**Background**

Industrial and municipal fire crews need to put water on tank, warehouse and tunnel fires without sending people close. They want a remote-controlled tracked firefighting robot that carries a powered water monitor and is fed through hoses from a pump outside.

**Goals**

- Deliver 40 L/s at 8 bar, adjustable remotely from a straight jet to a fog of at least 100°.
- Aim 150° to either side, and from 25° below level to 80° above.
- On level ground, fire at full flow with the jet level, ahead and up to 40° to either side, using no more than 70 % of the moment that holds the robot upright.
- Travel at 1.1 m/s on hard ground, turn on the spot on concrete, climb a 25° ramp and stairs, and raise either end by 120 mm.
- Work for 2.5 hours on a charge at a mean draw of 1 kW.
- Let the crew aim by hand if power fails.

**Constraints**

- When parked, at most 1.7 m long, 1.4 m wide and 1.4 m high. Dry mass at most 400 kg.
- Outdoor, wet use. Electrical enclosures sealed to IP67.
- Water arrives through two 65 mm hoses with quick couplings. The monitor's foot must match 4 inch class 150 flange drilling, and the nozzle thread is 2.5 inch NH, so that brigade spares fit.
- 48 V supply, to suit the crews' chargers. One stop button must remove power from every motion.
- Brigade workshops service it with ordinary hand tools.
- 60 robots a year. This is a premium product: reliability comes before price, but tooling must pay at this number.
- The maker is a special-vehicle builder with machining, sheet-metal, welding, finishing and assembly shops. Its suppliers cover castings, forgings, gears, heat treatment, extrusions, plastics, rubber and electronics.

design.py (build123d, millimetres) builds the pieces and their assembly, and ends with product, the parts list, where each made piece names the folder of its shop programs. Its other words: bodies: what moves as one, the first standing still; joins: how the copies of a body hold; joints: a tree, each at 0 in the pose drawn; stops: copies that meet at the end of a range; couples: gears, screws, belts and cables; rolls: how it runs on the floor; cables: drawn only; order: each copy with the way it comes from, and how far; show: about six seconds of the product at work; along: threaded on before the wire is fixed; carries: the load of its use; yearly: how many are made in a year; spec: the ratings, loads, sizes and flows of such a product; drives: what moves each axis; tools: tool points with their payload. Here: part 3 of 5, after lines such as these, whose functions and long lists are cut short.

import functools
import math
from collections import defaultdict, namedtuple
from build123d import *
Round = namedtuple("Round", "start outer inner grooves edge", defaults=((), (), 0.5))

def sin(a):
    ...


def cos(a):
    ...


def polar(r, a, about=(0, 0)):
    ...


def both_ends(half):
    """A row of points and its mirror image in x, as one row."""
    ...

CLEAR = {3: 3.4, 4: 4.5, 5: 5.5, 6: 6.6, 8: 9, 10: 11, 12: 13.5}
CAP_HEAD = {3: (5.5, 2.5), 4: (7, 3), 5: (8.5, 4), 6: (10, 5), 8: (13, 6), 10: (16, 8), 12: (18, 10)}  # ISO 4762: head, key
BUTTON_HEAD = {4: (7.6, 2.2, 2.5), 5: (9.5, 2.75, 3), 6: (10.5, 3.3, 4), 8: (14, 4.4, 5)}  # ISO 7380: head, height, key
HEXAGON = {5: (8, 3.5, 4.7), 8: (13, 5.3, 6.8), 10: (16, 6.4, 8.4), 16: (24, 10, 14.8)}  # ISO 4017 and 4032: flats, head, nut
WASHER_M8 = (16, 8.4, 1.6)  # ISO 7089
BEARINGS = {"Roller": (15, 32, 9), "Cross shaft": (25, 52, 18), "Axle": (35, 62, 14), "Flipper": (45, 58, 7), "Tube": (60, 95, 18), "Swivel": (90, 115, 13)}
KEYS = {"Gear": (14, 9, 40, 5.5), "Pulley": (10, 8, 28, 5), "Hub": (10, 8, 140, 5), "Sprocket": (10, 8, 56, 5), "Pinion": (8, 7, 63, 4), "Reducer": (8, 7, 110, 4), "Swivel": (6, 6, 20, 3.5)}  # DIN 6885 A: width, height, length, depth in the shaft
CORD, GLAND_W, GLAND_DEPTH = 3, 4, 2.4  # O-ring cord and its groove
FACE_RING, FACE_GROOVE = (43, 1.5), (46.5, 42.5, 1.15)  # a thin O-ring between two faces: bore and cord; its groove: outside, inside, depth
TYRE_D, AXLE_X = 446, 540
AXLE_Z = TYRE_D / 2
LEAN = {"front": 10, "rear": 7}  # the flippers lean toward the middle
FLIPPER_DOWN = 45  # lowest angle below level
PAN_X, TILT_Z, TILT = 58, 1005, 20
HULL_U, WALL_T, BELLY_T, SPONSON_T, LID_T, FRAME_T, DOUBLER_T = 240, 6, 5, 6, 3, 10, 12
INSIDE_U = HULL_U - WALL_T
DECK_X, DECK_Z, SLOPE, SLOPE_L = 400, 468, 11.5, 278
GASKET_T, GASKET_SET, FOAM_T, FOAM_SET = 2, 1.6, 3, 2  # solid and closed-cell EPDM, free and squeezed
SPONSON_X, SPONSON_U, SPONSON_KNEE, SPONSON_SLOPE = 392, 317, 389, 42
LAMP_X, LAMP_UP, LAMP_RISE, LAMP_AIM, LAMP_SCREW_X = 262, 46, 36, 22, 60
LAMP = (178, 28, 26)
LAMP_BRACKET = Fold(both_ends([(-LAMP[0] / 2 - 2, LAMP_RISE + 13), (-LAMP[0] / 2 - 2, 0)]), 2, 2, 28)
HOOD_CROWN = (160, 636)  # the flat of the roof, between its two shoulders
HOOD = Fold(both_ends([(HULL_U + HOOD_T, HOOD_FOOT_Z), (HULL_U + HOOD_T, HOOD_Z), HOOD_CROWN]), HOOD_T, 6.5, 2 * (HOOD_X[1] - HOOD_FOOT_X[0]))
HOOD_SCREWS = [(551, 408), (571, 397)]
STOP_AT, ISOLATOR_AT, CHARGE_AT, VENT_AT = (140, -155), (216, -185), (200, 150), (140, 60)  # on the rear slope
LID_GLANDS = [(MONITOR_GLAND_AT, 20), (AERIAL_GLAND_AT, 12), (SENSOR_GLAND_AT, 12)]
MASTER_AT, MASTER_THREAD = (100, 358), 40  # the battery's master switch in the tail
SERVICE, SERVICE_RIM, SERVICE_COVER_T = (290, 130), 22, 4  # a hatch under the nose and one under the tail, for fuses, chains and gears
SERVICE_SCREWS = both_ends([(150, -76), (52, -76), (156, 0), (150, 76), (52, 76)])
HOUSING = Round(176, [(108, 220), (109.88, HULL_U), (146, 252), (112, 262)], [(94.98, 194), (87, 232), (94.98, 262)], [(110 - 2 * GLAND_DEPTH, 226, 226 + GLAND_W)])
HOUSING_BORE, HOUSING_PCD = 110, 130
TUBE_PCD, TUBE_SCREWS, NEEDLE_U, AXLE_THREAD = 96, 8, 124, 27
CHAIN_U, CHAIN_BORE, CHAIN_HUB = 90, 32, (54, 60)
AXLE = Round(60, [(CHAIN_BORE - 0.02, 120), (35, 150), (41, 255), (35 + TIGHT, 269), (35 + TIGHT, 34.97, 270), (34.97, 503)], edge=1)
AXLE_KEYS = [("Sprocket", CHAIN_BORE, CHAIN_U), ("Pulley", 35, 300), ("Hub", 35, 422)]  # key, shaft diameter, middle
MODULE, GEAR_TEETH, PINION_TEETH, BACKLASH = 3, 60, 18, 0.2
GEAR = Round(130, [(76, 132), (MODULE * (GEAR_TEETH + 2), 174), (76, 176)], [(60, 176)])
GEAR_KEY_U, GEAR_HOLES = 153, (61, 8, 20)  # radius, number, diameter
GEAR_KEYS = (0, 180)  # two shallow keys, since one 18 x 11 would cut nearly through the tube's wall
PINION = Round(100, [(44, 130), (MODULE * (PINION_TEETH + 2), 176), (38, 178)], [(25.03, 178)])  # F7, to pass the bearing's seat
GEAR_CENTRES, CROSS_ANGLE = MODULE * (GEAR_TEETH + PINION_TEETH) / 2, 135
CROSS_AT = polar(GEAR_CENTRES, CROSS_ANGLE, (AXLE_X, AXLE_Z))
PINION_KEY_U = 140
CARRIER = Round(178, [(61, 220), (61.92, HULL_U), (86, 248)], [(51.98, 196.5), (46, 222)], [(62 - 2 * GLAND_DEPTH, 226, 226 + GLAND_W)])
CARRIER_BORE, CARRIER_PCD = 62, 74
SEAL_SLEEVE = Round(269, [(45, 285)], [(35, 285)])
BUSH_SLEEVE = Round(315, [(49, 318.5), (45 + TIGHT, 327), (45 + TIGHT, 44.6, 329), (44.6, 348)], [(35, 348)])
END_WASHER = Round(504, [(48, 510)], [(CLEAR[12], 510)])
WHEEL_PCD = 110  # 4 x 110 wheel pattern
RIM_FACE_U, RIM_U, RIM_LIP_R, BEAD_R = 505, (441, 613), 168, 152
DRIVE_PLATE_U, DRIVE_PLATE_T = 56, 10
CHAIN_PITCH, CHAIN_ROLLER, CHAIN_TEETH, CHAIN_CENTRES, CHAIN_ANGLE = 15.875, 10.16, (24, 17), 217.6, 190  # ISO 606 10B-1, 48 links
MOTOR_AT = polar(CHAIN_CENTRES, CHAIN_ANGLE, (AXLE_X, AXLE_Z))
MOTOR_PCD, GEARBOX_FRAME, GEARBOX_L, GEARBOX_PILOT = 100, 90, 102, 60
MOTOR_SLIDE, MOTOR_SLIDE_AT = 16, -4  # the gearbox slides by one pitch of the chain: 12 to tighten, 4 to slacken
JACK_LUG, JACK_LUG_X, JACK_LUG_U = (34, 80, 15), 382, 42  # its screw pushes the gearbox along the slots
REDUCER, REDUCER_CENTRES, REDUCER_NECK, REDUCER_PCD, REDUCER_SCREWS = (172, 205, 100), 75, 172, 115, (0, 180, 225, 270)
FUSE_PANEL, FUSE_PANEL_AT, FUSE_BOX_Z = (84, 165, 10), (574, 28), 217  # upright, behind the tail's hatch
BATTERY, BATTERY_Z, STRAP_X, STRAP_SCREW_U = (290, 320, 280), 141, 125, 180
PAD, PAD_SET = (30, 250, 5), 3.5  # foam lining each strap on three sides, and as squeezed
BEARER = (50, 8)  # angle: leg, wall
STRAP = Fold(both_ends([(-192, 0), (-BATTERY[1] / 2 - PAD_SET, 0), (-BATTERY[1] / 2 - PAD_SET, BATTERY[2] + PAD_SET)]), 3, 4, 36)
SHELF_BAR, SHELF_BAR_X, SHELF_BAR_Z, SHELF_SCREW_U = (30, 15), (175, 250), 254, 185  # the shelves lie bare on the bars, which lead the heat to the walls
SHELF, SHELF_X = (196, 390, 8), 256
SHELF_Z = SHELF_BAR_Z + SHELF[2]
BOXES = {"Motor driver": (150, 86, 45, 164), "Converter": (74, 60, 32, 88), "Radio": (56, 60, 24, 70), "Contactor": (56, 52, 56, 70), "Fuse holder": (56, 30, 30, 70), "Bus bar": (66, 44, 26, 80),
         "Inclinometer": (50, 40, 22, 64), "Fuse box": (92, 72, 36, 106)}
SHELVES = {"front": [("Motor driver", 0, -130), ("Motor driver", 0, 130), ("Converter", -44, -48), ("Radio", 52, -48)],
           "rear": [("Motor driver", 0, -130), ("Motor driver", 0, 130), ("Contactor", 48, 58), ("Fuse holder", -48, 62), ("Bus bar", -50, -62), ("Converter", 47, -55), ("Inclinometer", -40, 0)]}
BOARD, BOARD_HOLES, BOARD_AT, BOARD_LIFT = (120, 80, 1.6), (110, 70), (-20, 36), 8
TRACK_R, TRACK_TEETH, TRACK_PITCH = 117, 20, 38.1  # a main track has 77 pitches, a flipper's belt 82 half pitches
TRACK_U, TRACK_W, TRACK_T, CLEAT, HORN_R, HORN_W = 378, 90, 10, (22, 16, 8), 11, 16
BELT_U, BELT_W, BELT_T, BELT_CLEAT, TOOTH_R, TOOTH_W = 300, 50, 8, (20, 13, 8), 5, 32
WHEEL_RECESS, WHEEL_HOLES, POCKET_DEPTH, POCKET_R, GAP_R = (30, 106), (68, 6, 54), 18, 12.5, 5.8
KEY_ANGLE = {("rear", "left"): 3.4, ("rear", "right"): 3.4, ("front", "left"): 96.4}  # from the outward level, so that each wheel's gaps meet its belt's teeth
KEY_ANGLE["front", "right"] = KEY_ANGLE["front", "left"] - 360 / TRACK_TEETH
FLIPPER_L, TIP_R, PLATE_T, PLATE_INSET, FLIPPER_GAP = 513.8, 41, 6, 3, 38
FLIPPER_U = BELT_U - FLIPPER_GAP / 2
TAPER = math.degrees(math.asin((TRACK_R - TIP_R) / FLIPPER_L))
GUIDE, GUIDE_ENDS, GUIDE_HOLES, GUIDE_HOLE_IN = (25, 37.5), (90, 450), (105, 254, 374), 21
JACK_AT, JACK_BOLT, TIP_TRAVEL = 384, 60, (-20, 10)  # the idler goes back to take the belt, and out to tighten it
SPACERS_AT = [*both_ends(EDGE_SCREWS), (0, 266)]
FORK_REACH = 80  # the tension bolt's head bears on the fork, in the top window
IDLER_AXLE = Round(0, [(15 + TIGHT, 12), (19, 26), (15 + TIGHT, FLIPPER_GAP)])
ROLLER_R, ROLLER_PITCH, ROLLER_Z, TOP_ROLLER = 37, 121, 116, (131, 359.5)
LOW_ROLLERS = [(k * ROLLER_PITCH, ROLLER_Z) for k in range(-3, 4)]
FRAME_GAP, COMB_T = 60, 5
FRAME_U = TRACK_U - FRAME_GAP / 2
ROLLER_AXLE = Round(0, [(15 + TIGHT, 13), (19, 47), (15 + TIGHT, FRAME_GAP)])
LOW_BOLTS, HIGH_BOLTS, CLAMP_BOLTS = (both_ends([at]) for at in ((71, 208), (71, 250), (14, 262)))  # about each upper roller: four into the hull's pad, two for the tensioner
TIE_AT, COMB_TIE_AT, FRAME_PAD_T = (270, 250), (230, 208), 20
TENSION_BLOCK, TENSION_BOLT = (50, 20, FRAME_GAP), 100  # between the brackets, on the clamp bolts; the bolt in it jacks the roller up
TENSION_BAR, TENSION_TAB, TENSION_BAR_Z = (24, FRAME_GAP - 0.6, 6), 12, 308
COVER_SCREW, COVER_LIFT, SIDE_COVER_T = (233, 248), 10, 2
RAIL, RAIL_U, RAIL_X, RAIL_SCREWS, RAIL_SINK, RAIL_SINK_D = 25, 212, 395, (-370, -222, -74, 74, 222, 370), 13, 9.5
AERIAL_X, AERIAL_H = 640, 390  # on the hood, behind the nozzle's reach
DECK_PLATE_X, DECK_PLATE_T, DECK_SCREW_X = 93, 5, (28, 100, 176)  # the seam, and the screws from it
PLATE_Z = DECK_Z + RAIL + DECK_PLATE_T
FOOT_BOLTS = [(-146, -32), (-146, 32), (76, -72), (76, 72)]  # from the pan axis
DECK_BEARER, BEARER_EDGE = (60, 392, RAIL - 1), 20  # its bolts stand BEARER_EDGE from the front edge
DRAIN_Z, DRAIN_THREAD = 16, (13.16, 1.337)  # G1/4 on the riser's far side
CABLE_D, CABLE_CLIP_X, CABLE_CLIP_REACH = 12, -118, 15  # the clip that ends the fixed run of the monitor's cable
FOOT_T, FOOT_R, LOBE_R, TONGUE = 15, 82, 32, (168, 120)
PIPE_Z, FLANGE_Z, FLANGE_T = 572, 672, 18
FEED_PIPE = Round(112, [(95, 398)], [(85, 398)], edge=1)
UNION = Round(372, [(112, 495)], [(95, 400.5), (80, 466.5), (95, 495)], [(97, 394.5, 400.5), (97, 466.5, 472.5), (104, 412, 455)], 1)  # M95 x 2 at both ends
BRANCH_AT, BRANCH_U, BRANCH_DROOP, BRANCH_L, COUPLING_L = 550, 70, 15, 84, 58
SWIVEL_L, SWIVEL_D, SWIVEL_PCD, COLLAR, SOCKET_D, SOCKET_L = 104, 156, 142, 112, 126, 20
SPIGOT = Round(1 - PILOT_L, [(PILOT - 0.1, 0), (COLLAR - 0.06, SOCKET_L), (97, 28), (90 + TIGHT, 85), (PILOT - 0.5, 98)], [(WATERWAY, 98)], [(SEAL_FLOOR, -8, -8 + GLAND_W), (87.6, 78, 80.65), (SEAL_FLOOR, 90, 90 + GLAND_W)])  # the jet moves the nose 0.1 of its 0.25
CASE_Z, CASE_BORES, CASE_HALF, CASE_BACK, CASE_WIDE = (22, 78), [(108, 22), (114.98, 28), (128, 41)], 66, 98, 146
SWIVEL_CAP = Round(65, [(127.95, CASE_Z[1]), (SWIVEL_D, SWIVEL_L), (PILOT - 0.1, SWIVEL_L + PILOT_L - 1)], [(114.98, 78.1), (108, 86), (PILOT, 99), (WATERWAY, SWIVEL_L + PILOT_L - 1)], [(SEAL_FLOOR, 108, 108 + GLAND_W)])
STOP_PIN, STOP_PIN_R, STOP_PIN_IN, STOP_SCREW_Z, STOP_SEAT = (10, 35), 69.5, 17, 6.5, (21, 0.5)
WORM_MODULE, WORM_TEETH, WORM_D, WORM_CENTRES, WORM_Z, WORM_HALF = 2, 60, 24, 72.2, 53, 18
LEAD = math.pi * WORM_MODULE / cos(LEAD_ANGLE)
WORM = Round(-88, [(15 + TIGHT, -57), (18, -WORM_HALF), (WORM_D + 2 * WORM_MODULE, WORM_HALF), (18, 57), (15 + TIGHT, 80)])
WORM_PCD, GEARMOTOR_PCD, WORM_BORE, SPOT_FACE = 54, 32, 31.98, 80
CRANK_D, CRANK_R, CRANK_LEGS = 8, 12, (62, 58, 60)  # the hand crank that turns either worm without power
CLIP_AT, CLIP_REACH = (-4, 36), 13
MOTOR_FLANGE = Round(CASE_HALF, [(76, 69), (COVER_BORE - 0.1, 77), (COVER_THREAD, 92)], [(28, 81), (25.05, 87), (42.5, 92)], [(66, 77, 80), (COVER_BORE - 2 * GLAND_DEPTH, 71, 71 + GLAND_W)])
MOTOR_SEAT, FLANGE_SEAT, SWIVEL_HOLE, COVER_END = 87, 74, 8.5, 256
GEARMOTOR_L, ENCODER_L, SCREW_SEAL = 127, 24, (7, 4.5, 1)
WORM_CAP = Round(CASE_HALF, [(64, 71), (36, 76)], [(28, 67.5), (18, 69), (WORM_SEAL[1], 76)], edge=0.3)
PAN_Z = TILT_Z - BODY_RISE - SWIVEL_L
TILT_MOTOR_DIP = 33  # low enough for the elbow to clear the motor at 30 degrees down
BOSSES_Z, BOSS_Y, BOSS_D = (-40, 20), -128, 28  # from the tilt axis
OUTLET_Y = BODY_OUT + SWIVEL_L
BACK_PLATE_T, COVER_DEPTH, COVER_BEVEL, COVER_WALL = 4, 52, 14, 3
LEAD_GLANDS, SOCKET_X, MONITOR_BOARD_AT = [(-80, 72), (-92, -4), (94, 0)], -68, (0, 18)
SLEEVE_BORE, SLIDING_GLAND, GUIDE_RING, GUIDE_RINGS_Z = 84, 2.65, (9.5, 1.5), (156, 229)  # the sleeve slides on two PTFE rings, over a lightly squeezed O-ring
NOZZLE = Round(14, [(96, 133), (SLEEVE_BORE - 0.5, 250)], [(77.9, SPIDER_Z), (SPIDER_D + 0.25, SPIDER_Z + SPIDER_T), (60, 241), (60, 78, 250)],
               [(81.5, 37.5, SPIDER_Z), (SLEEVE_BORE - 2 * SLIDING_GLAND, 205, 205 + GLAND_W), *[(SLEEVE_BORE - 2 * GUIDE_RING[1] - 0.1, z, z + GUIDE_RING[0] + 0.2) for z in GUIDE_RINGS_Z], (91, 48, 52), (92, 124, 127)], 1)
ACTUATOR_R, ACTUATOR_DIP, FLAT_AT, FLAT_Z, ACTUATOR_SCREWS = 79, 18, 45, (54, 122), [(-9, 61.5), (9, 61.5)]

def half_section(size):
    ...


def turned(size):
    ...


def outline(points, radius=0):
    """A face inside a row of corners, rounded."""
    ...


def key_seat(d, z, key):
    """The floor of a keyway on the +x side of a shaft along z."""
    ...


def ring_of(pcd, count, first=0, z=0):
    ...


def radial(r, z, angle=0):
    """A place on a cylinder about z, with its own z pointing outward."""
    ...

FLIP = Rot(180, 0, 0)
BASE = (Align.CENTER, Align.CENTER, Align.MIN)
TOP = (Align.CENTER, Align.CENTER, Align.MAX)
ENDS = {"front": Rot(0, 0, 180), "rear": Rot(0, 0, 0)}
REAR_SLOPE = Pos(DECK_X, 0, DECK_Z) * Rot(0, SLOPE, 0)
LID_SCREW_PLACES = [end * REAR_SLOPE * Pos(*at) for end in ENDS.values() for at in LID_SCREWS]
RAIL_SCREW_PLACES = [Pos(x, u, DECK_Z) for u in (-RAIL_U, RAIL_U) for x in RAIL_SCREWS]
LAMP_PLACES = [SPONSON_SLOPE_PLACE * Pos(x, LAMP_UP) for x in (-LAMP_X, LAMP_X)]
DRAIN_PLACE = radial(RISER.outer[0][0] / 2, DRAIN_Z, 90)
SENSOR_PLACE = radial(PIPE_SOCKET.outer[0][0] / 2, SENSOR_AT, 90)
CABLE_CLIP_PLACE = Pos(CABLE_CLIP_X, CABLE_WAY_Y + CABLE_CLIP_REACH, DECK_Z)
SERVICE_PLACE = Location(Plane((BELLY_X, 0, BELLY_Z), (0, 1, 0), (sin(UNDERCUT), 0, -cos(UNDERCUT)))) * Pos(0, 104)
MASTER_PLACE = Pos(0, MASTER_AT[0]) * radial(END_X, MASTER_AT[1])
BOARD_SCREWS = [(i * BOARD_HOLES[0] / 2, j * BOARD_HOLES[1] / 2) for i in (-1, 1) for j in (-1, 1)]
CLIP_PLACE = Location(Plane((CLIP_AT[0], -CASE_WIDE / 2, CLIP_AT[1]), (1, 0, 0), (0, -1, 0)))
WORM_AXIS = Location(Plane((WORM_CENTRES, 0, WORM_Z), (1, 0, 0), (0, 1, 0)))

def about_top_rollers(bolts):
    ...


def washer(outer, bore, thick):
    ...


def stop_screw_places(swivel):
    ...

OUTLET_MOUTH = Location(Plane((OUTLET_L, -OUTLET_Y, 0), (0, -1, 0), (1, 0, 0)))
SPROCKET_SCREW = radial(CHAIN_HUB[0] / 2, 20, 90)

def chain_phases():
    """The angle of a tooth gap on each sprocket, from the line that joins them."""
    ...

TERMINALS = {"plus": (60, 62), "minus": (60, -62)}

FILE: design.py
def make_battery():
    with BuildPart() as pack:
        Box(*BATTERY, align=BASE)
        fillet(pack.edges().filter_by(Axis.X), 4)
        with Locations(*[(*at, BATTERY[2]) for at in TERMINALS.values()]):
            Cylinder(11, 20, align=BASE)
    return pack.part


def shelf_box(name):
    length, width, height, screws = BOXES[name]
    with BuildPart() as box:
        Box(length, width, height, align=BASE)
        chamfer(box.edges().group_by(Axis.Z)[-1], 2)
        Box(screws + 12, width, 4, align=BASE)
        if name in ("Motor driver", "Converter"):
            with Locations((0, 0, height)), GridLocations(0, 10, 1, width // 10 - 1):
                Box(length, 5, 8, align=TOP, mode=Mode.SUBTRACT)
        with GridLocations(screws, 0, 2, 1):
            Hole(CLEAR[4] / 2)
    return box.part


def make_stop_button():
    return turned(Round(-47, [(20, -14), (22, 0), (29.5, 11), (16, 20), (40, 32), (40, 28, 39)]))


def rotary_switch(size, handle):
    with BuildPart() as switch:
        revolve(half_section(size), Axis.Z)
        with BuildSketch(Plane.XY.offset(size.outer[-1][-1])):
            SlotOverall(*handle)
        extrude(amount=14)
    return switch.part


def make_isolator():
    return rotary_switch(Round(-50, [(20, -14), (22, 0), (40, 10)]), (38, 10))


def make_master_switch():
    return rotary_switch(Round(-50, [(38, -14), (MASTER_THREAD, 0), (56, 8)]), (52, 12))


def make_panel_socket():
    return turned(Round(-22, [(18, -15), (22, 0), (30, 4), (24, 18)]))


def make_monitor_plug():
    return turned(Round(5, [(34, 30), (28, 62), (28, 18, 80)], [(24, 18)], edge=1))


def make_vent():
    return turned(Round(-9, [(12, 0), (17, 7)]))


def gland(thread, cable):
    with BuildPart() as body:
        revolve(half_section(Round(-9, [(thread, 0), (thread + 1, 16), (thread + 1, cable + 3, 22)])), Axis.Z)
        with BuildSketch(Plane.XY, Plane.XY.offset(9)):
            RegularPolygon(thread / 2 + 2, 6, major_radius=False)
        extrude(amount=5)
        Hole(cable / 2)
    return body.part


def make_lamp_body():
    with BuildPart() as lamp:
        Box(*LAMP)
        fillet(lamp.edges().filter_by(Axis.X), 4)
        with Locations((0, 0, LAMP[2] / 2)):
            Box(LAMP[0] - 40, LAMP[1] - 10, 3, align=TOP, mode=Mode.SUBTRACT)
            with GridLocations(LAMP[0] - 22, 0, 2, 1):
                Cylinder(3.5, 1.5, align=BASE)
        with Locations(radial(LAMP[0] / 2, 0), radial(LAMP[0] / 2, 0, 180)):
            Hole(6 / 2, 12)
    return lamp.part


def make_lamp_lens():
    with BuildPart() as lens:
        Box(LAMP[0] - 40, LAMP[1] - 10, 3, align=TOP)
        with GridLocations(70, 0, 2, 1), GridLocations(20, 0, 3, 1):
            Cone(8, 5, 2, align=BASE)
    return lens.part


def make_aerial_base():
    return turned(Round(-7, [(6, 0), (22, 8), (15, 72)]))


def make_aerial_rod():
    return turned(Round(72, [(19, AERIAL_H - 32)]))


def make_aerial_cap():
    return turned(Round(AERIAL_H - 32, [(20, AERIAL_H)], edge=1.5))


def make_cable_clip():
    r = CABLE_D / 2 + 1
    with BuildPart() as clip:
        with BuildSketch(Plane.YZ):
            with Locations((6, 0)):
                Rectangle(CABLE_CLIP_REACH + 6, 1.6, align=(Align.MAX, Align.MIN))
            with Locations((-CABLE_CLIP_REACH, r)):
                Circle(r)
                Circle(CABLE_D / 2, mode=Mode.SUBTRACT)
        extrude(amount=6, both=True)
        Hole(CLEAR[5] / 2)
    return clip.part


def make_board_standoff():
    with BuildPart() as post:
        with BuildSketch():
            RegularPolygon(2.75, 6, major_radius=False)
        extrude(amount=BOARD_LIFT)
        Cylinder(3 / 2, 4, align=TOP)
        with Locations((0, 0, BOARD_LIFT)):
            Hole(3 / 2, 6)
    return post.part


# ================================================================ bought: water fittings
# z runs back along the feed pipe from the pan axis, +x points down.
BRANCHES = [Pos(0, side * BRANCH_U, BRANCH_AT) * Rot(0, BRANCH_DROOP, 0) for side in (-1, 1)]


def make_inlet_breeching():
    with BuildPart() as body:
        for main, barrel, branch, mode in ((95, 49, 76, Mode.ADD), (80, 43, 62, Mode.SUBTRACT)):
            with Locations((0, 0, BRANCH_AT)):
                Cylinder(main / 2, BRANCH_AT - 469, align=TOP, mode=mode)
                Cylinder(barrel, 2 * (BRANCH_U + barrel), rotation=(90, 0, 0), mode=mode)
            for place in BRANCHES:
                with Locations(place):
                    Cylinder(branch / 2, BRANCH_L + 18, align=BASE, mode=mode)
    return body.part


def make_hose_coupling():
    end = BRANCH_L + COUPLING_L
    return turned(Round(BRANCH_L, [(86, end - 18), (92, end)], [(76, BRANCH_L + 18), (62, end - 22), (78, end)], edge=1.5))


def make_drain_cock():
    with BuildPart() as cock:
        revolve(half_section(Round(-11, [(DRAIN_THREAD[0], 0), (20, 30)], edge=1)), Axis.Z)
        with Locations(radial(9, 14, 180)):
            Cylinder(5, 7, align=BASE)
            with Locations((-6, 0, 7)):
                Box(24, 10, 4, align=BASE)
        with Locations((0, 0, 30)):
            Hole(8 / 2, 10)
    return cock.part


def make_pressure_transmitter():
    with BuildPart() as body:
        revolve(half_section(Round(-10, [(DRAIN_THREAD[0], 0), (21, 42), (15, 52)], edge=1)), Axis.Z)
        with BuildSketch():
            RegularPolygon(11, 6, major_radius=False)
        extrude(amount=9)
    return body.part


def make_pressure_gauge():
    return turned(Round(-10, [(9.73, 0), (15, 8), (39, 34)], edge=1))


# ================================================================ bought: standard parts
def bearing_split(kind):
    bore, outer, _ = BEARINGS[kind]
    return bore + 0.32 * (outer - bore)


def inner_ring(kind):
    return washer(bearing_split(kind), BEARINGS[kind][0], BEARINGS[kind][2])


def outer_ring(kind):
    bore, outer, width = BEARINGS[kind]
    land = bore + 0.72 * (outer - bore)
    return turned(Round(0, [(outer, width)], [(land, 0.3), (bearing_split(kind) + 0.1, width - 0.3), (land, width)], edge=0))


def shaft_seal(bore, outer, width):
    r, h = bore / 2, (outer - bore) / 2
    with BuildPart() as seal:
        lip = [(0, 0.2), (0.25, 0.1), (0.3, 0.7), (0.72, 0.7), (0.72, 0), (1, 0), (1, 1), (0, 1), (0, 0.9), (0.1, 0.7), (0, 0.35)]
        revolve(Plane.XZ * outline([(r + a * h, b * width) for a, b in lip]), Axis.Z)
    return seal.part


def o_ring(bore, cord=CORD):
    with BuildPart() as ring:
        Torus((bore + cord) / 2, cord / 2)
    return ring.part


def circlip(outer, bore, thick):
    with BuildPart() as clip:
        add(washer(outer, bore, thick))
        with Locations((-outer / 2, 0)):
            Box(outer / 2, 7, 3 * thick, mode=Mode.SUBTRACT)
    return clip.part


def make_guide_ring():
    floor = NOZZLE.grooves[2][0]
    with BuildPart() as ring:
        add(washer(floor + 2 * GUIDE_RING[1], floor, GUIDE_RING[0]))
        Box(2, floor, 3 * GUIDE_RING[0], align=(Align.CENTER, Align.MIN, Align.CENTER), mode=Mode.SUBTRACT)
    return ring.part


def make_stop_pin():
    return turned(Round(0, [STOP_PIN], edge=0.6))


def parallel_key(key):
    width, height, length, _ = KEYS[key]
    with BuildPart() as bar:
        with BuildSketch():
            SlotOverall(length, width)
        extrude(amount=height)
    return bar.part


def socket_screw(m, length, head, key):
    """head: the corners of its half section, from the shank to the top."""
    top = head[-1][1]
    with BuildPart() as screw:
        revolve(Plane.XZ * outline([(0, -length), (m / 2 - 0.5, -length), (m / 2, 0.5 - length), *head, (0, top)]), Axis.Z)
        with BuildSketch(Plane.XY.offset(top)):
            RegularPolygon(key / 2, 6, major_radius=False)
        extrude(amount=-0.55 * key, mode=Mode.SUBTRACT)
    return screw.part


def cap_screw(m, length):
    d, key = CAP_HEAD[m]
    return socket_screw(m, length, [(m / 2, 0), (d / 2, 0), (d / 2, 0.9 * m), (d / 2 - 0.1 * m, m)], key)


def button_screw(m, length):
    d, high, key = BUTTON_HEAD[m]
    return socket_screw(m, length, [(m / 2, 0), (d / 2, 0), (d / 2, 0.15 * high), (0.45 * d, 0.4 * high), (0.35 * d, 0.75 * high), (0.23 * d, high)], key)


def countersunk_screw(m, length):
    return socket_screw(m, length, [(m / 2, -0.62 * m), (1.12 * m, 0)], BUTTON_HEAD[m][2])


def set_screw(m, length):
    return socket_screw(m, length, [(m / 2, 0)], m / 2)


def hexagon_bolt(m, length):
    with BuildPart() as bolt:
        with BuildSketch():
            RegularPolygon(HEXAGON[m][0] / 2, 6, major_radius=False)
        extrude(amount=HEXAGON[m][1])
        Cylinder(m / 2, length, align=TOP)
    return bolt.part


def nut(m, flats, height):
    with BuildPart() as body:
        with BuildSketch():
            RegularPolygon(flats / 2, 6, major_radius=False)
        extrude(amount=height)
        Hole(m / 2)
    return body.part


def make_slot_nut():
    with BuildPart() as body:
        extrude(Plane.YZ * outline(both_ends([(2.95, 0.9), (2.95, 0), (5.3, 0), (5.3, -3.2), (3.5, -5)])), 8.5, both=True)
        Hole(6 / 2)
    return body.part


def make_crank_clip():
    r = CRANK_D / 2
    with BuildPart() as clip:
        with BuildSketch(Plane.XZ):
            with Locations((-CLIP_REACH, r + 0.8)):
                Circle(r + 0.8)
                Circle(r - 0.1, mode=Mode.SUBTRACT)
                Rectangle(1.8 * r, CRANK_D, align=(Align.CENTER, Align.MIN), mode=Mode.SUBTRACT)
            with Locations((6, 0)):
                Rectangle(CLIP_REACH + 7, 0.8, align=(Align.MAX, Align.MIN))
        extrude(amount=6, both=True)
        Hole(CLEAR[4] / 2)
    return clip.part


def make_battery_pad():
    with BuildPart() as pad:
        Box(*PAD, align=BASE)
    return pad.part


def make_grease_nipple():
    return turned(Round(-5.5, [(6, 0), (8, 3), (4.5, 7), (6.5, 4, 10.5)], edge=0.3))


def make_lamp_grommet():
    return turned(Round(-SPONSON_T - 2, [(9, 11.6, -SPONSON_T), (10, 0), (14, 2)], [(5, 2)], edge=0.3))


def make_cover_insert():
    return turned(Round(-8, [(5, 0)], [(4, 0)], edge=0))


# ================================================================ where each copy sits, on which body, and how it gets there
PLACES, BODIES, SCREWS = defaultdict(list), {"hull": []}, {}
JOINS, JOINTS, STOPS, COUPLES, DRIVES, CABLES, ORDER = [], [], [], [], [], [], []
UP, DOWN, SIDEWAYS = (0, 0, 1), (0, 0, -1), (1, 0, 0)
SIDES = {"left": -1, "right": 1}
STANDARDS = {"Cap screw": "ISO4762", "Button screw": "ISO7380", "Countersunk screw": "ISO10642", "Hexagon bolt": "ISO4017", "Set screw": "ISO4026"}


def lift(z):
    return Pos(0, 0, z)


def spin(angle):
    return Rot(0, 0, angle)


def point(place, *at):
    return [round(v, 3) for v in (place * Pos(*at)).position]


def direction(place, way=UP):
    return [round(v, 6) for v in (place * Pos(*way)).position - place.position]


def copy_of(piece, place, body="hull"):
    PLACES[piece].append(place)
    name = f"{piece}-{len(PLACES[piece])}"
    BODIES.setdefault(body, []).append(name)
    return name


def step(steps, names, place, way=UP, travel=60):
    """way: the side that the copies come from, or a list of moves from their place outward; both as seen from place."""
    if isinstance(way, list):
        steps.append({"put": names, "path": [direction(place, move) for move in way]})
    elif way == "wound":
        steps.append({"put": names, "in_place": way})
    else:
        steps.append({"put": names, "from": direction(place, way), "travel": travel} if steps else {"put": names})


def put(steps, piece, place, body="hull", way=UP, travel=60, **joins):
    name = copy_of(piece, place, body)
    step(steps, [name], place, way, travel)
    JOINS.extend([name, other, kind] for kind, others in joins.items() for other in ([others] if isinstance(others, str) else others))
    return name


def put_group(steps, name, inner, place, way=UP, travel=60):
    steps.append({"group": name, "steps": inner})
    step(steps, ["@" + name], place, way, travel)


def screws(steps, kind, m, length, places, body="hull", aside=None, lock=True):
    """aside: the move that brings them over their holes, where there is no room to come straight in. Those that are undone in service get no lock."""
    piece = f"{kind} M{m}x{length}" + ", thread lock" * lock  # the compound also seals the threads that pass through the hull
    SCREWS[piece] = f"{STANDARDS[kind]} M{m}x{length}"
    alike = defaultdict(list)
    for place in places:
        alike[tuple(round(v, 3) for v in direction(place))].append(place)
    for same in alike.values():
        step(steps, [copy_of(piece, place, body) for place in same], same[0], [(0, 0, length + 3), aside] if aside else UP, length + 3)
    return steps[-1]["put"]


def bearing(steps, kind, place, inner, outer, way=UP, travel=60):
    """inner, outer: for each ring its body and the copy that it is pressed on or in."""
    rings = [copy_of(f"{kind} bearing {ring} ring", place, body) for ring, (body, _) in (("inner", inner), ("outer", outer))]
    JOINS.extend([ring, seat, "press"] for ring, (_, seat) in zip(rings, (inner, outer)))
    step(steps, rings, place, way, travel)


def hinge(name, on, place, limits=None, axis=(0, -1, 0), **more):
    JOINTS.append({"name": name, "type": "hinge", "on": on, "moves": name, "at": point(place, 0, 0, 0), "axis": list(axis), **({"range": limits} if limits else {}), **more})


def upright(x, y, z, side=-1, angle=0):
    """A place with z along the side's outward direction, and x at an angle above the product's +x."""
    return Location(Plane((x, y, z), (cos(angle), 0, sin(angle)), (0, side, 0)))


def side_view(side):
    """A place on the middle plane with y up and z outward."""
    return upright(0, 0, 0, side, 90 + 90 * side)


def corner(end, side, angle, at=(AXLE_X, AXLE_Z)):
    """A place on an axle, with z outward and x at an angle above the level that points away from the middle."""
    return upright(at[0], 0, at[1], side, angle) if end == "rear" else upright(-at[0], 0, at[1], side, 180 - angle)


def across(x, y=0):
    """A place with y up and z toward the tail."""
    return Location(Plane((x, y, 0), (0, 1, 0), (1, 0, 0)))


def weld_hull():
    belly = put(ORDER, "Belly", Location())
    walls = {side: put(ORDER, "Side wall", upright(0, HULL_U if side > 0 else -INSIDE_U, 0), way=(0, 0, -side), weld=belly) for side in SIDES.values()}
    both = list(walls.values())
    for end, turn in ENDS.items():
        for side, wall in walls.items():
            piece = "Corner plate" if (end == "rear") == (side < 0) else "Mirrored corner plate"
            put(ORDER, piece, corner(end, side, CROSS_ANGLE) * lift(INSIDE_U - DOUBLER_T), way=DOWN, weld=[wall, belly])
        plate = put(ORDER, "Drive plate", turn * upright(0, -DRIVE_PLATE_U, 0), way=(0, 1, 0), travel=400, weld=belly)
        put(ORDER, "Jack lug", turn * across(JACK_LUG_X + JACK_LUG[2]) * Rot(0, 180, 0), way=(0, 1, 0), travel=400, weld=[belly, plate])
        put(ORDER, "Service frame", turn * SERVICE_PLACE, weld=belly)
        put(ORDER, "Battery bearer", turn * Pos(-BATTERY[0] / 2 - BEARER[1] - 0.3, 0, BATTERY_Z - BEARER[1]), travel=400, weld=both)
        for x in SHELF_BAR_X:
            put(ORDER, "Shelf bar", turn * Pos(x, 0, SHELF_BAR_Z - SHELF_BAR[1] / 2), travel=300, weld=both)
    put(ORDER, "Fuse panel", across(*FUSE_PANEL_AT), way=(0, 1, 0), travel=400, weld=belly)
    frames = []
    for turn in ENDS.values():
        frames.append(put(ORDER, "Deck frame", turn, weld=[*both, belly, *frames]))
    for side, wall in walls.items():
        sponson = put(ORDER, "Sponson", spin(90 * side), way=SIDEWAYS, weld=wall)
        for y in (SPONSON_X, SPONSON_T - SPONSON_X):
            put(ORDER, "Sponson end", spin(90 * side) * upright(0, y, 0), way=SIDEWAYS, travel=120, weld=[wall, sponson])
        for x, _ in both_ends([TOP_ROLLER]):
            put(ORDER, "Frame pad", side_view(side) * Pos(x, 0, SPONSON_U), weld=sponson)

def fit_corner(end, hand):
    side, arm, axle = SIDES[hand], f"{hand} {end} flipper", f"{hand} {end} axle"
    fixed, swung, keyed = (corner(end, side, a) for a in (CROSS_ANGLE, 90 + LEAN[end], KEY_ANGLE[end, hand]))
    hinge(arm, "hull", swung * lift(HULL_U), [0, 90 + LEAN[end] + FLIPPER_DOWN], (0, 1 if end == "rear" else -1, 0))
    hinge(axle, "hull", keyed * lift(HULL_U))  # its bearings sit in the flipper's tube, on the same axis
    tube, shaft, bench = copy_of("Flipper tube", swung, arm), copy_of("Axle", keyed, axle), []
    housing = put(bench, "Corner housing", fixed)
    put(bench, "Housing O-ring", fixed * lift(HOUSING.grooves[0][1] + GLAND_W / 2), way=DOWN, travel=70)
    for z, way in ((HOUSING.start, DOWN), (HOUSING.inner[1][1], UP)):
        bearing(bench, "Tube", fixed * lift(z), (arm, tube), ("hull", housing), way)
    put(bench, "Tube seal", fixed * lift(252), press=housing)
    step(bench, [tube], swung, UP, 160)
    put(bench, "Needle bearing", swung * lift(NEEDLE_U), arm, DOWN, press=tube)
    put_group(ORDER, f"{hand} {end} corner", bench, fixed, UP, 140)
    screws(ORDER, "Cap screw", 8, 30, [fixed * at for at in ring_of(HOUSING_PCD, 6, 30, 252)])
    for angle in GEAR_KEYS:
        put(ORDER, "Gear key", swung * spin(angle) * Location(key_seat(60, GEAR_KEY_U, "Gear")), arm, [(0, 0, 12), (-60, 0, 0), (0, 0, 340 * cos(angle))])
    put(ORDER, "Flipper gear", swung, arm, DOWN, 58)
    put(ORDER, "Tube circlip", swung * lift(GEAR.start - 2.05), arm, DOWN, 20)
    bench = [{"put": [shaft]}]
    bearing(bench, "Axle", keyed * lift(AXLE.outer[2][1]), (axle, shaft), (arm, tube), UP, 270)
    put_group(ORDER, f"{hand} {end} half shaft", bench, keyed, UP, 210)
    put(ORDER, "Bore circlip", swung * lift(SEAL_SLEEVE.start + 0.05), arm, travel=250)
    put(ORDER, "Seal sleeve", keyed, axle, travel=250, glue=shaft)  # retaining compound keeps water from passing under it
    put(ORDER, "Axle seal", swung * lift(273), arm, travel=250, press=tube)
    return {"gear": f"Flipper gear-{len(PLACES['Flipper gear'])}", "axle": shaft}


def fit_travel_drive(end, hand):
    """The left side is driven at the rear and the right side at the front; each main track turns the other axle of its side."""
    side, axle, rotor = SIDES[hand], f"{hand} {end} axle", f"{hand} travel shaft"
    mount = corner(end, side, 0, MOTOR_AT) * lift(DRIVE_PLATE_U)
    output, keyed = corner(end, side, CHAIN_ANGLE + chain_phases()[1], MOTOR_AT), corner(end, side, KEY_ANGLE[end, hand])
    unit = [copy_of("Travel gearbox", mount), copy_of("Travel motor", mount * lift(-GEARBOX_L) * spin(90)), copy_of("Travel output shaft", output * lift(DRIVE_PLATE_U), rotor)]
    step(ORDER, unit, mount, [(MOTOR_SLIDE_AT, 0, -4), (0, 130, 0), (0, 0, 60), (0, 300, 0)])
    seats = [mount * at for at in ring_of(MOTOR_PCD, 4, 45, DRIVE_PLATE_T)]
    step(ORDER, [copy_of("Washer M8", at) for at in seats], mount, UP, 20)
    screws(ORDER, "Hexagon bolt", 8, 25, [at * lift(WASHER_M8[2]) for at in seats], lock=False)  # an open spanner reaches them between plate and chain
    jack, bench = ENDS[end] * across(0, -JACK_LUG_U) * Pos(0, MOTOR_AT[1]), []
    screws(bench, "Hexagon bolt", 10, 50, [jack * lift(MOTOR_AT[0] + GEARBOX_FRAME / 2 + 50)], lock=False)
    put(bench, "Nut M10", jack * lift(JACK_LUG_X + JACK_LUG[2]), way=DOWN)
    put_group(ORDER, f"{end} chain jack", bench, jack, UP, 30)
    sprockets = []
    for piece, place, body, off in (("Motor sprocket", output, rotor, 64), ("Axle sprocket", keyed, axle, -66)):
        seat = place * Location(key_seat(CHAIN_BORE, CHAIN_U, "Sprocket"))
        step(ORDER, [copy_of("Sprocket key", seat, body)], Location(), [direction(seat, (0, 0, 7)), direction(seat, (off, 0, 0)), (0, 0, 340)])
        sprockets.append(copy_of(piece, place * lift(CHAIN_U), body))
        step(ORDER, sprockets[-1:], mount, [(0, 0, off), (0, 340, 0)])
        screws(ORDER, "Set screw", 6, 10, [place * lift(CHAIN_U) * SPROCKET_SCREW * lift(-1)], body)
    chain = copy_of("Drive chain", corner(end, side, CHAIN_ANGLE) * lift(CHAIN_U))
    hinge(rotor, "hull", mount)
    COUPLES.append({"follows": rotor, "drive": axle, "between": sprockets, "belt": chain})
    DRIVES.append({"joint": axle, "by": [unit[0], unit[2]], "rated": 200, "peak": 390, "speed": 340, "brake": True})  # 146 N m x 24/17 x 0.97; a turn on the spot takes 190 on concrete
    return chain


def fit_board(steps, place, body):
    step(steps, [copy_of("Board standoff", place * Pos(*at), body) for at in BOARD_SCREWS], place, UP, 20)
    put(steps, "Control board", place * lift(BOARD_LIFT), body)
    screws(steps, "Cap screw", 3, 6, [place * Pos(*at, BOARD_LIFT + BOARD[2]) for at in BOARD_SCREWS], body)


def fit_shelf(end):
    top, bench = ENDS[end] * Pos(SHELF_X, 0, SHELF_Z), []
    put(bench, f"{end.capitalize()} shelf", top * lift(-SHELF[2]))
    for box, x, y in SHELVES[end]:
        put(bench, box, top * Pos(x, y), travel=80)
    screws(bench, "Cap screw", 4, 10, [top * Pos(x + i * BOXES[box][3] / 2, y, 4) for box, x, y in SHELVES[end] for i in (-1, 1)])
    if end == "front":
        fit_board(bench, top * Pos(*BOARD_AT), "hull")
    put_group(ORDER, f"{end} electrics", bench, top, UP, 260)
    screws(ORDER, "Button screw", 6, 20, [ENDS[end] * Pos(x, u, SHELF_Z) for x in SHELF_BAR_X for u in (-SHELF_SCREW_U, SHELF_SCREW_U)])


def fit_flipper_drive(end, gears):
    cross, case = f"{end} cross shaft", ENDS[end] * upright(CROSS_AT[0], 0, CROSS_AT[1])
    angle = CROSS_ANGLE + 180 + 180 / PINION_TEETH + (CROSS_ANGLE - 90 - LEAN[end]) * GEAR_TEETH / PINION_TEETH
    on, bench = {hand: corner(end, side, angle, CROSS_AT) for hand, side in SIDES.items()}, []
    shaft = put(bench, "Cross shaft", on["left"], cross)
    put(bench, "Reducer key", on["left"] * Location(key_seat(28, 0, "Reducer")), cross)
    unit = [copy_of("Flipper reducer", case), copy_of("Flipper motor", case * Pos(0, REDUCER_CENTRES) * radial(-REDUCER_NECK, 0)), copy_of("Reducer hollow shaft", on["left"], cross)]
    step(bench, unit, case, UP, 280)
    pinions = {}
    for hand, place in on.items():
        put(bench, "Pinion key", place * Location(key_seat(25, PINION_KEY_U, "Pinion")), cross, travel=20)
        pinions[hand] = put(bench, "Pinion", place, cross, travel=90)
    put_group(ORDER, f"{end} flipper drive", bench, case, [(-9, 9, 0), (0, 260, 0)])
    for hand, side in SIDES.items():
        place, bench = corner(end, side, CROSS_ANGLE, CROSS_AT), []
        carrier = put(bench, "Bearing carrier", place)
        put(bench, "Carrier O-ring", place * lift(CARRIER.grooves[0][1] + GLAND_W / 2), way=DOWN)
        bearing(bench, "Cross shaft", place * lift(PINION.outer[-1][-1]), (cross, shaft), ("hull", carrier), DOWN)
        put_group(ORDER, f"{hand} {end} carrier", bench, place, UP, 85)
        screws(ORDER, "Cap screw", 5, 25, [place * at for at in ring_of(CARRIER_PCD, 4, 45, CARRIER.outer[-1][-1])])
    screws(ORDER, "Cap screw", 8, 25, [case * Pos(*polar(REDUCER_PCD / 2, a), DRIVE_PLATE_U + DRIVE_PLATE_T) for a in REDUCER_SCREWS], aside=(-150, 260, 0))
    hinge(cross, "hull", case, axis=(0, 1 if end == "rear" else -1, 0))
    COUPLES.append({"follows": cross, "drive": f"left {end} flipper", "ratio": -GEAR_TEETH / PINION_TEETH, "between": [pinions["left"], gears["left"]]})
    COUPLES.append({"follows": f"right {end} flipper", "drive": cross, "ratio": -PINION_TEETH / GEAR_TEETH, "between": [gears["right"], pinions["right"]]})
    # Both arms: the worm's 280 N m x 60/18 x 0.97. Raising the whole robot while the tips skid takes 895 to 1060 for some seconds.
    DRIVES.append({"joint": f"left {end} flipper", "by": [unit[0], unit[2]], "rated": 900, "peak": 1300, "speed": 11, "brake": True})


def wheel_on_axle(steps, name, wheel, axle, size, place, on):
    """A roller or idler with its two bearings on its fixed axle."""
    shaft, roller = put(steps, axle, place, on), copy_of(wheel, place, name)
    bearing(steps, "Roller", place * lift(size.outer[0][1] - BEARINGS["Roller"][2]), (on, shaft), (name, roller), DOWN, 30)
    step(steps, [roller], place, UP, 70)
    bearing(steps, "Roller", place * lift(size.outer[1][1]), (on, shaft), (name, roller), UP, 30)
    hinge(name, on, place * lift(size.outer[-1][1] / 2))
    return roller


def fit_flipper(end, hand):
    side, arm, axle = SIDES[hand], f"{hand} {end} flipper", f"{hand} {end} axle"
    keyed, flat = corner(end, side, KEY_ANGLE[end, hand]), corner(end, side, 90 + LEAN[end]) * spin(-90) * lift(FLIPPER_U)
    posts, tip, bench, idler_steps = [*SPACERS_AT, (0, JACK_AT)], flat * Pos(0, FLIPPER_L), [], []
    put(bench, "Inner flipper plate", flat * lift(-PLATE_T), arm)
    step(bench, [copy_of("Flipper spacer", flat * Pos(*at), arm) for at in SPACERS_AT], flat)
    jack = [{"put": [copy_of("Jack block", flat * Pos(0, JACK_AT), arm)]}]
    fork = tip * Location(Plane((0, -FORK_REACH, FLIPPER_GAP / 2), (0, 0, 1), (0, 1, 0)))
    screws(jack, "Hexagon bolt", 8, JACK_BOLT, [fork * lift(-HEXAGON[8][1])], arm, lock=False)
    put_group(bench, f"{hand} {end} jack", jack, flat)
    idler = wheel_on_axle(idler_steps, f"{hand} {end} idler", "Tip idler", "Idler axle", IDLER_AXLE, tip, arm)
    put(idler_steps, "Tension fork", fork, arm, DOWN, 80)
    put_group(bench, f"{hand} {end} tip", idler_steps, flat)
    screws(bench, "Button screw", 6, 16, [flat * Pos(*at, -PLATE_T) * FLIP for at in posts[:-1]], arm)
    screws(bench, "Button screw", 6, 12, [flat * Pos(*posts[-1], -PLATE_T) * FLIP], arm)
    screws(bench, "Button screw", 8, 16, [tip * lift(-PLATE_T) * FLIP], arm)
    for face in (Location(), Rot(0, 180, 0)):
        put(bench, "Track guide", flat * lift(FLIPPER_GAP / 2) * face * spin(TAPER) * Pos(TRACK_R - GUIDE_HOLE_IN, 0), arm, tuple(direction(face)))
    put_group(ORDER, f"{hand} {end} arm", bench, flat, UP, 250)
    screws(ORDER, "Cap screw", 8, 16, [flat * at for at in ring_of(TUBE_PCD, TUBE_SCREWS, 90)], arm)
    put(ORDER, "Pulley key", keyed * Location(key_seat(35, AXLE_KEYS[1][2], "Pulley")), axle, travel=15)
    pulley = put(ORDER, "Flipper pulley", keyed * lift(BUSH_SLEEVE.start) * FLIP, axle, DOWN, 240)
    sleeve = put(ORDER, "Bush sleeve", keyed, axle, travel=210)
    belt = put(ORDER, "Flipper track", Pos(0, side * BELT_U) * ENDS[end] * corner("rear", -1, LEAN[end]), arm, "wound")  # endless: rolled into its grooves while the idler is set back
    bench = []
    plate = put(bench, "Outer flipper plate", flat * lift(FLIPPER_GAP), arm)
    bearing(bench, "Flipper", keyed * lift(BUSH_SLEEVE.outer[0][1]), (axle, sleeve), (arm, plate))
    put_group(ORDER, f"{hand} {end} cheek", bench, flat, UP, 210)
    screws(ORDER, "Button screw", 6, 16, [flat * Pos(*at, FLIPPER_GAP + PLATE_T) for at in posts[:-1]], arm)
    screws(ORDER, "Button screw", 6, 12, [flat * Pos(*posts[-1], FLIPPER_GAP + PLATE_T)], arm)
    screws(ORDER, "Button screw", 8, 16, [tip * lift(FLIPPER_GAP + PLATE_T)], arm)
    COUPLES.append({"follows": f"{hand} {end} idler", "drive": axle, "between": [idler, pulley], "belt": belt})


def fit_main_track(hand, driven):
    side, flat = SIDES[hand], side_view(SIDES[hand]) * lift(FRAME_U)
    bench, rollers, outer = [], {}, FRAME_GAP + COMB_T + PLATE_T
    put(bench, "Frame plate", flat * lift(-COMB_T - PLATE_T))
    for name, cheek, x, seats in (("bogie", "Roller comb", 0, LOW_ROLLERS), *[(f"tensioner {k}", "Tension bracket", at[0], [at]) for k, at in enumerate(both_ends([TOP_ROLLER]), 1)]):
        truck, jack, bar = [], [], flat * Pos(x, TENSION_BAR_Z, FRAME_GAP / 2) * Rot(-90, 0, 0)
        put(truck, cheek, flat * Pos(x, 0, -COMB_T))
        for at in seats:
            body, unit = f"{hand} roller {len(rollers) + 1}", []
            rollers[body] = wheel_on_axle(unit, body, "Roller", "Roller axle", ROLLER_AXLE, flat * Pos(*at), "hull")
            put_group(truck, body + " unit", unit, flat)
        if name == "bogie":
            step(truck, [copy_of("Frame spacer", flat * Pos(*at)) for at in about_top_rollers(LOW_BOLTS) + both_ends([COMB_TIE_AT])], flat, UP, 70)
        else:
            put(truck, "Tension bar", bar, way=(0, -1, 0), travel=80)
            put(jack, "Tension block", flat * Pos(x, CLAMP_BOLTS[0][1], FRAME_GAP / 2))
            screws(jack, "Hexagon bolt", 8, TENSION_BOLT, [bar * lift(-HEXAGON[8][1])], lock=False)
            put_group(truck, f"{hand} {name} jack", jack, flat, UP, 70)
        put(truck, cheek, flat * Pos(x, 0, FRAME_GAP))
        screws(truck, "Button screw", 8, 16, [flat * Pos(*at) * face for face in (lift(-COMB_T) * FLIP, lift(FRAME_GAP + COMB_T)) for at in seats])
        put_group(bench, f"{hand} {name}", truck, flat, UP, 90)
    step(bench, [copy_of("Tie spacer", flat * Pos(*at, -COMB_T)) for at in about_top_rollers(HIGH_BOLTS) + both_ends([TIE_AT])], flat, UP, 90)
    put(bench, "Frame plate", flat * lift(FRAME_GAP + COMB_T))
    for bolts, lock in ((both_ends([TIE_AT, COMB_TIE_AT]), True), (about_top_rollers(CLAMP_BOLTS), False)):  # these make the frame one unit before it goes on the hull
        screws(bench, "Cap screw", 8, 90, [flat * Pos(*at, outer) for at in bolts], lock=lock)
        step(bench, [copy_of("Nut M8", flat * Pos(*at, -COMB_T - PLATE_T) * FLIP) for at in bolts], flat, DOWN, 20)
    put_group(ORDER, f"{hand} track frame", bench, flat, UP, 200)
    screws(ORDER, "Cap screw", 8, 100, [flat * Pos(*at, outer) for at in about_top_rollers(LOW_BOLTS + HIGH_BOLTS)])
    sprockets = {}
    for end in ENDS:
        keyed, axle = corner(end, side, KEY_ANGLE[end, hand]), f"{hand} {end} axle"
        put(ORDER, "Hub key", keyed * Location(key_seat(35, AXLE_KEYS[2][2], "Hub")), axle, travel=15)
        sprockets[end] = put(ORDER, "Track sprocket", keyed * lift(TRACK_U + POCKET_DEPTH / 2) * FLIP, axle, DOWN, 170)
    track = put(ORDER, "Main track", upright(0, side * TRACK_U, 0), way="wound")  # endless: laid on from the side while the upper rollers are lowered
    other = next(end for end in ENDS if end != driven)
    for follower, wheel in {f"{hand} {other} axle": sprockets[other], **rollers}.items():
        COUPLES.append({"follows": follower, "drive": f"{hand} {driven} axle", "between": [wheel, sprockets[driven]], "belt": track})
    step(ORDER, [copy_of("Cover spacer", flat * Pos(*at, outer)) for at in both_ends([COVER_SCREW])], flat)
    put(ORDER, "Side cover", flat * lift(outer + COVER_LIFT))
    screws(ORDER, "Button screw", 5, 20, [flat * Pos(*at, outer + COVER_LIFT + SIDE_COVER_T) for at in both_ends([COVER_SCREW])])
    for end in ENDS:
        keyed, axle = corner(end, side, KEY_ANGLE[end, hand]), f"{hand} {end} axle"
        put(ORDER, "Sprocket cheek", keyed * lift(TRACK_U + POCKET_DEPTH / 2), axle, travel=140)
        put(ORDER, "Wheel hub", keyed, axle, travel=110)
        put(ORDER, "End washer", keyed, axle)
        screws(ORDER, "Cap screw", 12, 30, [keyed * lift(END_WASHER.outer[0][1])], axle)


def fit_wheel(end, hand):
    keyed, axle, bench = corner(end, SIDES[hand], KEY_ANGLE[end, hand]), f"{hand} {end} axle", []
    rim = put(bench, "Rim", keyed, axle)
    tyre = put(bench, "Tyre", keyed, axle, travel=220, press=rim)  # levered over the lip and seated by its air; the valve is left out
    put_group(ORDER, f"{hand} {end} wheel", bench, keyed, UP, 120)
    screws(ORDER, "Cap screw", 10, 30, [keyed * at for at in ring_of(WHEEL_PCD, 4, 0, RIM_FACE_U + 14)], axle)
    put(ORDER, "Hub cap", keyed, axle, travel=120, press=rim)
    return [axle, tyre]


def through_panel(steps, piece, place, thread, panel, body="hull"):
    put(steps, piece, place, body, travel=70)
    put(steps, f"Lock nut M{thread}", place * lift(-panel) * FLIP, body, travel=50 if piece in ("Stop button", "Isolator", "Master switch") else 22)


def fit_hatches():
    through_panel(ORDER, "Master switch", MASTER_PLACE, MASTER_THREAD, BELLY_T)
    fuses = across(*FUSE_PANEL_AT) * Pos(0, FUSE_BOX_Z, FUSE_PANEL[2]) * spin(90)
    put(ORDER, "Fuse box", fuses, way=[(0, 0, 2), (320, 0, 0)])
    screws(ORDER, "Cap screw", 4, 12, [fuses * Pos(i * BOXES["Fuse box"][3] / 2, 0, 4) for i in (-1, 1)], aside=(0, 0, 150))
    for turn in ENDS.values():
        face = turn * SERVICE_PLACE * lift(DOUBLER_T)
        put(ORDER, "Service gasket", face)
        step(ORDER, [copy_of("Gasket spacer", face * Pos(*at)) for at in SERVICE_SCREWS], face, UP, 20)
        put(ORDER, "Service cover", face * lift(FOAM_SET))
        screws(ORDER, "Button screw", 5, 16, [face * Pos(*at, FOAM_SET + SERVICE_COVER_T) for at in SERVICE_SCREWS], lock=False)


def close_hull():
    battery = put(ORDER, "Battery", lift(BATTERY_Z), travel=360)
    for x in (-STRAP_X - 0.3, STRAP_X + 0.3):
        put(ORDER, "Battery pad", Pos(x, 0, BATTERY_Z + BATTERY[2]), glue=battery)
        for side in (-90, 90):
            put(ORDER, "Battery pad", Pos(x, 0, BATTERY_Z + BATTERY[2] / 2) * Rot(side, 0, 0) * lift(BATTERY[1] / 2), travel=20, glue=battery)
        put(ORDER, "Battery strap", Pos(x, 0, BATTERY_Z) * spin(90), travel=360)
        screws(ORDER, "Cap screw", 6, 12, [Pos(x, u, BATTERY_Z + STRAP.t) for u in (-STRAP_SCREW_U, STRAP_SCREW_U)])
    put(ORDER, "Lid gasket", ENDS["front"], glue=put(ORDER, "Lid gasket", ENDS["rear"]))
    step(ORDER, [copy_of("Gasket spacer", at * lift(-LID_T - FOAM_SET)) for at in LID_SCREW_PLACES + RAIL_SCREW_PLACES], Location(), UP, 20)
    bench = []
    put(bench, "Lid", Location())
    for piece, at, thread in (("Stop button", STOP_AT, 22), ("Isolator", ISOLATOR_AT, 22), ("Charge socket", CHARGE_AT, 22), ("Vent", VENT_AT, 12)):
        through_panel(bench, piece, REAR_SLOPE * Pos(*at), thread, LID_T)
    for at, thread in LID_GLANDS:
        through_panel(bench, f"Cable gland M{thread}", Pos(*at, DECK_Z), thread, LID_T)
    put(bench, "Cable clip", CABLE_CLIP_PLACE)
    screws(bench, "Button screw", 5, 12, [CABLE_CLIP_PLACE * lift(1.6)])
    put(bench, "Nut M5", CABLE_CLIP_PLACE * lift(-LID_T) * FLIP, travel=20)
    put_group(ORDER, "lid", bench, Location(), UP, 120)
    screws(ORDER, "Button screw", 5, 12, LID_SCREW_PLACES)
    for u in (-RAIL_U, RAIL_U):
        put(ORDER, "Deck rail", Pos(0, u, DECK_Z + RAIL / 2))
    screws(ORDER, "Cap screw", 5, 25, [at * lift(RAIL - RAIL_SINK) for at in RAIL_SCREW_PLACES])
    for side in SIDES.values():
        for place in (spin(90 * side) * at for at in LAMP_PLACES):
            put(ORDER, "Lamp grommet", place, travel=20)
            put(ORDER, "Lamp bracket", place)
            screws(ORDER, "Button screw", 4, 8, [place * Pos(x, 0, LAMP_BRACKET.t) for x in (-LAMP_SCREW_X, LAMP_SCREW_X)])
            lamp = place * lift(LAMP_RISE) * Rot(LAMP_AIM, 0, 0)
            unit = [copy_of("Lamp body", lamp), copy_of("Lamp lens", lamp * lift(LAMP[2] / 2))]
            JOINS.append([*unit, "glue"])  # sealed by the lamp's maker
            step(ORDER, unit, place)
            screws(ORDER, "Button screw", 6, 12, [place * radial(LAMP[0] / 2 + LAMP_BRACKET.t, LAMP_RISE, a) for a in (0, 180)])


PIPE = Pos(PAN_X, 0, PIPE_Z) * Rot(0, 90, 0)
AERIAL = Pos(AERIAL_X, 0, HOOD_CROWN[1])


def fit_feed():
    plates = {end: Pos(DECK_PLATE_X, 0, PLATE_Z) * turn for end, turn in ENDS.items()}
    heads = [place * Pos(x, u) for place in plates.values() for x in DECK_SCREW_X for u in (-RAIL_U, RAIL_U)]
    for place in sorted(heads, key=lambda p: p.position.X):
        put(ORDER, "Slot nut", Pos(place.position) * lift(-DECK_PLATE_T - 2), way=SIDEWAYS, travel=RAIL_X + 20 - place.position.X)
    for (end, place), (x, _) in zip(plates.items(), FOOT_BOLTS[1:3]):
        bench = []
        plate = put(bench, "Deck plate", place)
        put(bench, "Deck bearer", Pos(PAN_X + x, 0, PLATE_Z - DECK_PLATE_T - DECK_BEARER[2] / 2), way=DOWN, weld=plate)
        put_group(ORDER, f"{end} deck plate", bench, place)
    screws(ORDER, "Button screw", 6, 12, heads)
    bench, base = [], Pos(PAN_X, 0, PLATE_Z)
    foot = put(bench, "Pedestal foot", base)
    riser = put(bench, "Riser", base * lift(FOOT_T), weld=foot)
    socket = put(bench, "Pipe socket", PIPE, weld=riser)
    put(bench, "Feed pipe", PIPE, weld=socket)
    put(bench, "Riser flange", Pos(PAN_X, 0, FLANGE_Z), weld=riser)
    put(bench, "Drain cock", base * lift(FOOT_T) * DRAIN_PLACE, travel=30)  # the inlet's clappers would keep the monitor full
    put(bench, "Pressure transmitter", PIPE * SENSOR_PLACE, travel=30)
    put(bench, "Union washer", PIPE * lift(FEED_PIPE.outer[0][1] - 0.25))
    put(bench, "Pipe union", PIPE)
    put(bench, "Union washer", PIPE * lift(UNION.inner[1][1] - 0.25))
    put(bench, "Inlet breeching", PIPE)
    for branch in BRANCHES:
        put(bench, "Hose coupling", PIPE * branch)
    put_group(ORDER, "feed", bench, base, UP, 200)
    for x, y in FOOT_BOLTS:
        screws(ORDER, "Hexagon bolt", 10, 40, [base * Pos(x, y, FOOT_T)], aside=(0, 2 * y, 0))
    put(ORDER, "Inlet hood", Location(), travel=300)
    screws(ORDER, "Button screw", 5, 12, [upright(x, side * (HULL_U + HOOD.t), z, side) for side in SIDES.values() for x, z in HOOD_SCREWS])
    aerial = [copy_of(f"Aerial {part}", AERIAL) for part in ("base", "rod", "cap")]
    JOINS.extend([*pair, "glue"] for pair in zip(aerial, aerial[1:]))  # bonded by the aerial's maker
    step(ORDER, aerial, AERIAL)


PAN = Pos(PAN_X, 0, PAN_Z)
MONITOR_BODY = Location(Plane((PAN_X, 0, PAN_Z + SWIVEL_L), (0, 1, 0), (1, 0, 0)))
TILT_CASE = upright(PAN_X, OUTLET_Y, TILT_Z, -1, TILT_MOTOR_DIP - 90)
OUTLET = Location(Plane((PAN_X, OUTLET_Y, TILT_Z), (-cos(TILT), 0, sin(TILT)), (-sin(TILT), 0, -cos(TILT))))
JET = OUTLET * OUTLET_MOUTH * spin(-ACTUATOR_DIP)
CRANK = PAN * CLIP_PLACE * Pos(-CLIP_REACH, 24, CRANK_D / 2 + 0.8)
CONTROLS = upright(PAN_X, BOSS_Y, TILT_Z)
WORMS = {"pan": PAN * WORM_AXIS, "tilt": TILT_CASE * WORM_AXIS * FLIP}
MOTOR_COVERS = {"pan": WORMS["pan"] * spin(-90), "tilt": WORMS["tilt"] * spin(90)}
MONITOR_BOARD = CONTROLS * Pos(*MONITOR_BOARD_AT, BACK_PLATE_T) * spin(180)
FLIPPER_TOUCH = int(math.degrees(math.asin((AXLE_Z - TIP_R - BELT_T - BELT_CLEAT[2]) / FLIPPER_L)))  # so far below level the tips reach the floor
GROUNDED = {f"left {end} flipper": 90 + LEAN[end] + FLIPPER_TOUCH for end in ENDS}


def fit_swivel(steps, name, case, turn, inner):
    """One swivel onto the monitor's body; its spigot, on the body inner, stands turned by turn."""
    spigot_at, worm_at, worm_body = case * spin(turn), WORMS[name], f"{name} worm"
    cap_steps, bench = [], []
    cap = put(cap_steps, "Swivel cap", case, "pan")
    put(cap_steps, "Swivel O-ring", case * lift(SWIVEL_CAP.grooves[0][1] + GLAND_W / 2), "pan")
    put_group(steps, f"{name} cap", cap_steps, case, DOWN)
    spigot, housing = put(bench, "Swivel spigot", spigot_at, inner), copy_of("Swivel housing", case, "pan")
    pinned = [{"put": [housing]}]
    pin = put(pinned, "Stop pin", case * Pos(-STOP_PIN_R, 0, CASE_Z[0] + STOP_PIN_IN) * FLIP, "pan", travel=30, press=housing)
    put_group(bench, f"{name} housing", pinned, case, UP, 100)
    bearing(bench, "Swivel", case * lift(CASE_BORES[1][1]), (inner, spigot), ("pan", housing), UP, 90)
    put(bench, "Swivel key", spigot_at * Location(key_seat(90, WORM_Z, "Swivel")), inner, [(0, 0, 6), (70, 0, 0)])
    wheel = put(bench, "Worm wheel", spigot_at, inner, travel=80)
    bearing(bench, "Swivel", case * lift(SWIVEL_CAP.start), (inner, spigot), ("pan", cap))
    put(bench, "Swivel circlip", spigot_at * lift(CASE_Z[1] + 0.05), inner)
    for groove, way in ((SPIGOT.grooves[0], DOWN), (SPIGOT.grooves[2], UP)):
        put(bench, "Swivel O-ring", case * lift(groove[1] + GLAND_W / 2), inner, way, 30)
    meshed = worm_at * spin(turn * WORM_TEETH)
    worm = copy_of("Worm", meshed * spin(180), worm_body)
    bench.append({"put": [worm], "from": direction(worm_at), "travel": 160, "lead": LEAD, "at": point(worm_at, 0, 0, 0)})
    for face in (Location(), FLIP):
        bearing(bench, "Roller", worm_at * face * lift(WORM.outer[3][1]), (worm_body, worm), ("pan", housing), UP, 40)
    end, face_ring = [], lift(CASE_HALF + FACE_GROOVE[2] / 2)
    worm_cap = put(end, "Worm cap", worm_at * FLIP, "pan")
    put(end, "Worm seal", worm_at * FLIP * lift(WORM_CAP.inner[1][1]), "pan", travel=20, press=worm_cap)
    put(end, "Face O-ring", worm_at * FLIP * face_ring, "pan", DOWN, 20)
    put_group(bench, f"{name} worm cap", end, worm_at, DOWN, 40)
    screws(bench, "Cap screw", 4, 12, [worm_at * FLIP * at for at in ring_of(WORM_PCD, 4, 45, WORM_CAP.outer[0][1])], "pan")
    drive = []
    put(drive, "Motor flange", worm_at, "pan")
    put(drive, "Face O-ring", worm_at * face_ring, "pan", DOWN, 20)
    put(drive, "Cover O-ring", worm_at * lift(MOTOR_FLANGE.grooves[1][1] + GLAND_W / 2), "pan", travel=30)
    motor = [copy_of(f"{name.capitalize()} {part}", at * lift(MOTOR_SEAT) * FLIP, body) for part, at, body in (("motor", worm_at, "pan"), ("motor shaft", meshed, worm_body), ("encoder", worm_at, "pan"))]
    step(drive, motor, worm_at)
    screws(drive, "Cap screw", 4, 12, [worm_at * at * FLIP for at in ring_of(GEARMOTOR_PCD, 4, 0, MOTOR_FLANGE.inner[0][1])], "pan")
    put_group(bench, f"{name} motor", drive, worm_at)
    seats = [worm_at * at for at in ring_of(WORM_PCD, 4, 45, FLANGE_SEAT)]
    step(bench, [copy_of("Screw seal", at, "pan") for at in seats], worm_at, UP, 25)
    screws(bench, "Cap screw", 4, 16, [at * lift(SCREW_SEAL[2]) for at in seats], "pan")
    put(bench, "Motor cover", MOTOR_COVERS[name], "pan", travel=180)
    put(bench, "Cable gland M12", MOTOR_COVERS[name] * lift(COVER_END), "pan", travel=20)
    put(bench, "Grease nipple", case * radial(CASE_BACK, WORM_Z), "pan")
    put_group(steps, f"{name} swivel", bench, case, DOWN)
    screws(steps, "Cap screw", 8, 100, [case * at * FLIP for at in ring_of(SWIVEL_PCD, 4, 45, CASE_Z[0])], "pan")
    hinge(worm_body, "pan", worm_at, axis=direction(case * WORM_AXIS))
    COUPLES.append({"follows": worm_body, "drive": name, "ratio": WORM_TEETH, "between": [worm, wheel]})
    return motor[:2], pin


def fit_stops(steps, name, spigot_at, body, pin, limits):
    names = [screws(steps, "Cap screw", 8, 16, [spigot_at * at], body)[0] for at in stop_screw_places(name)]
    STOPS.extend({"joint": name, "at": at, "between": [screw, pin]} for at, screw in zip(limits, (names[0], names[-1])))
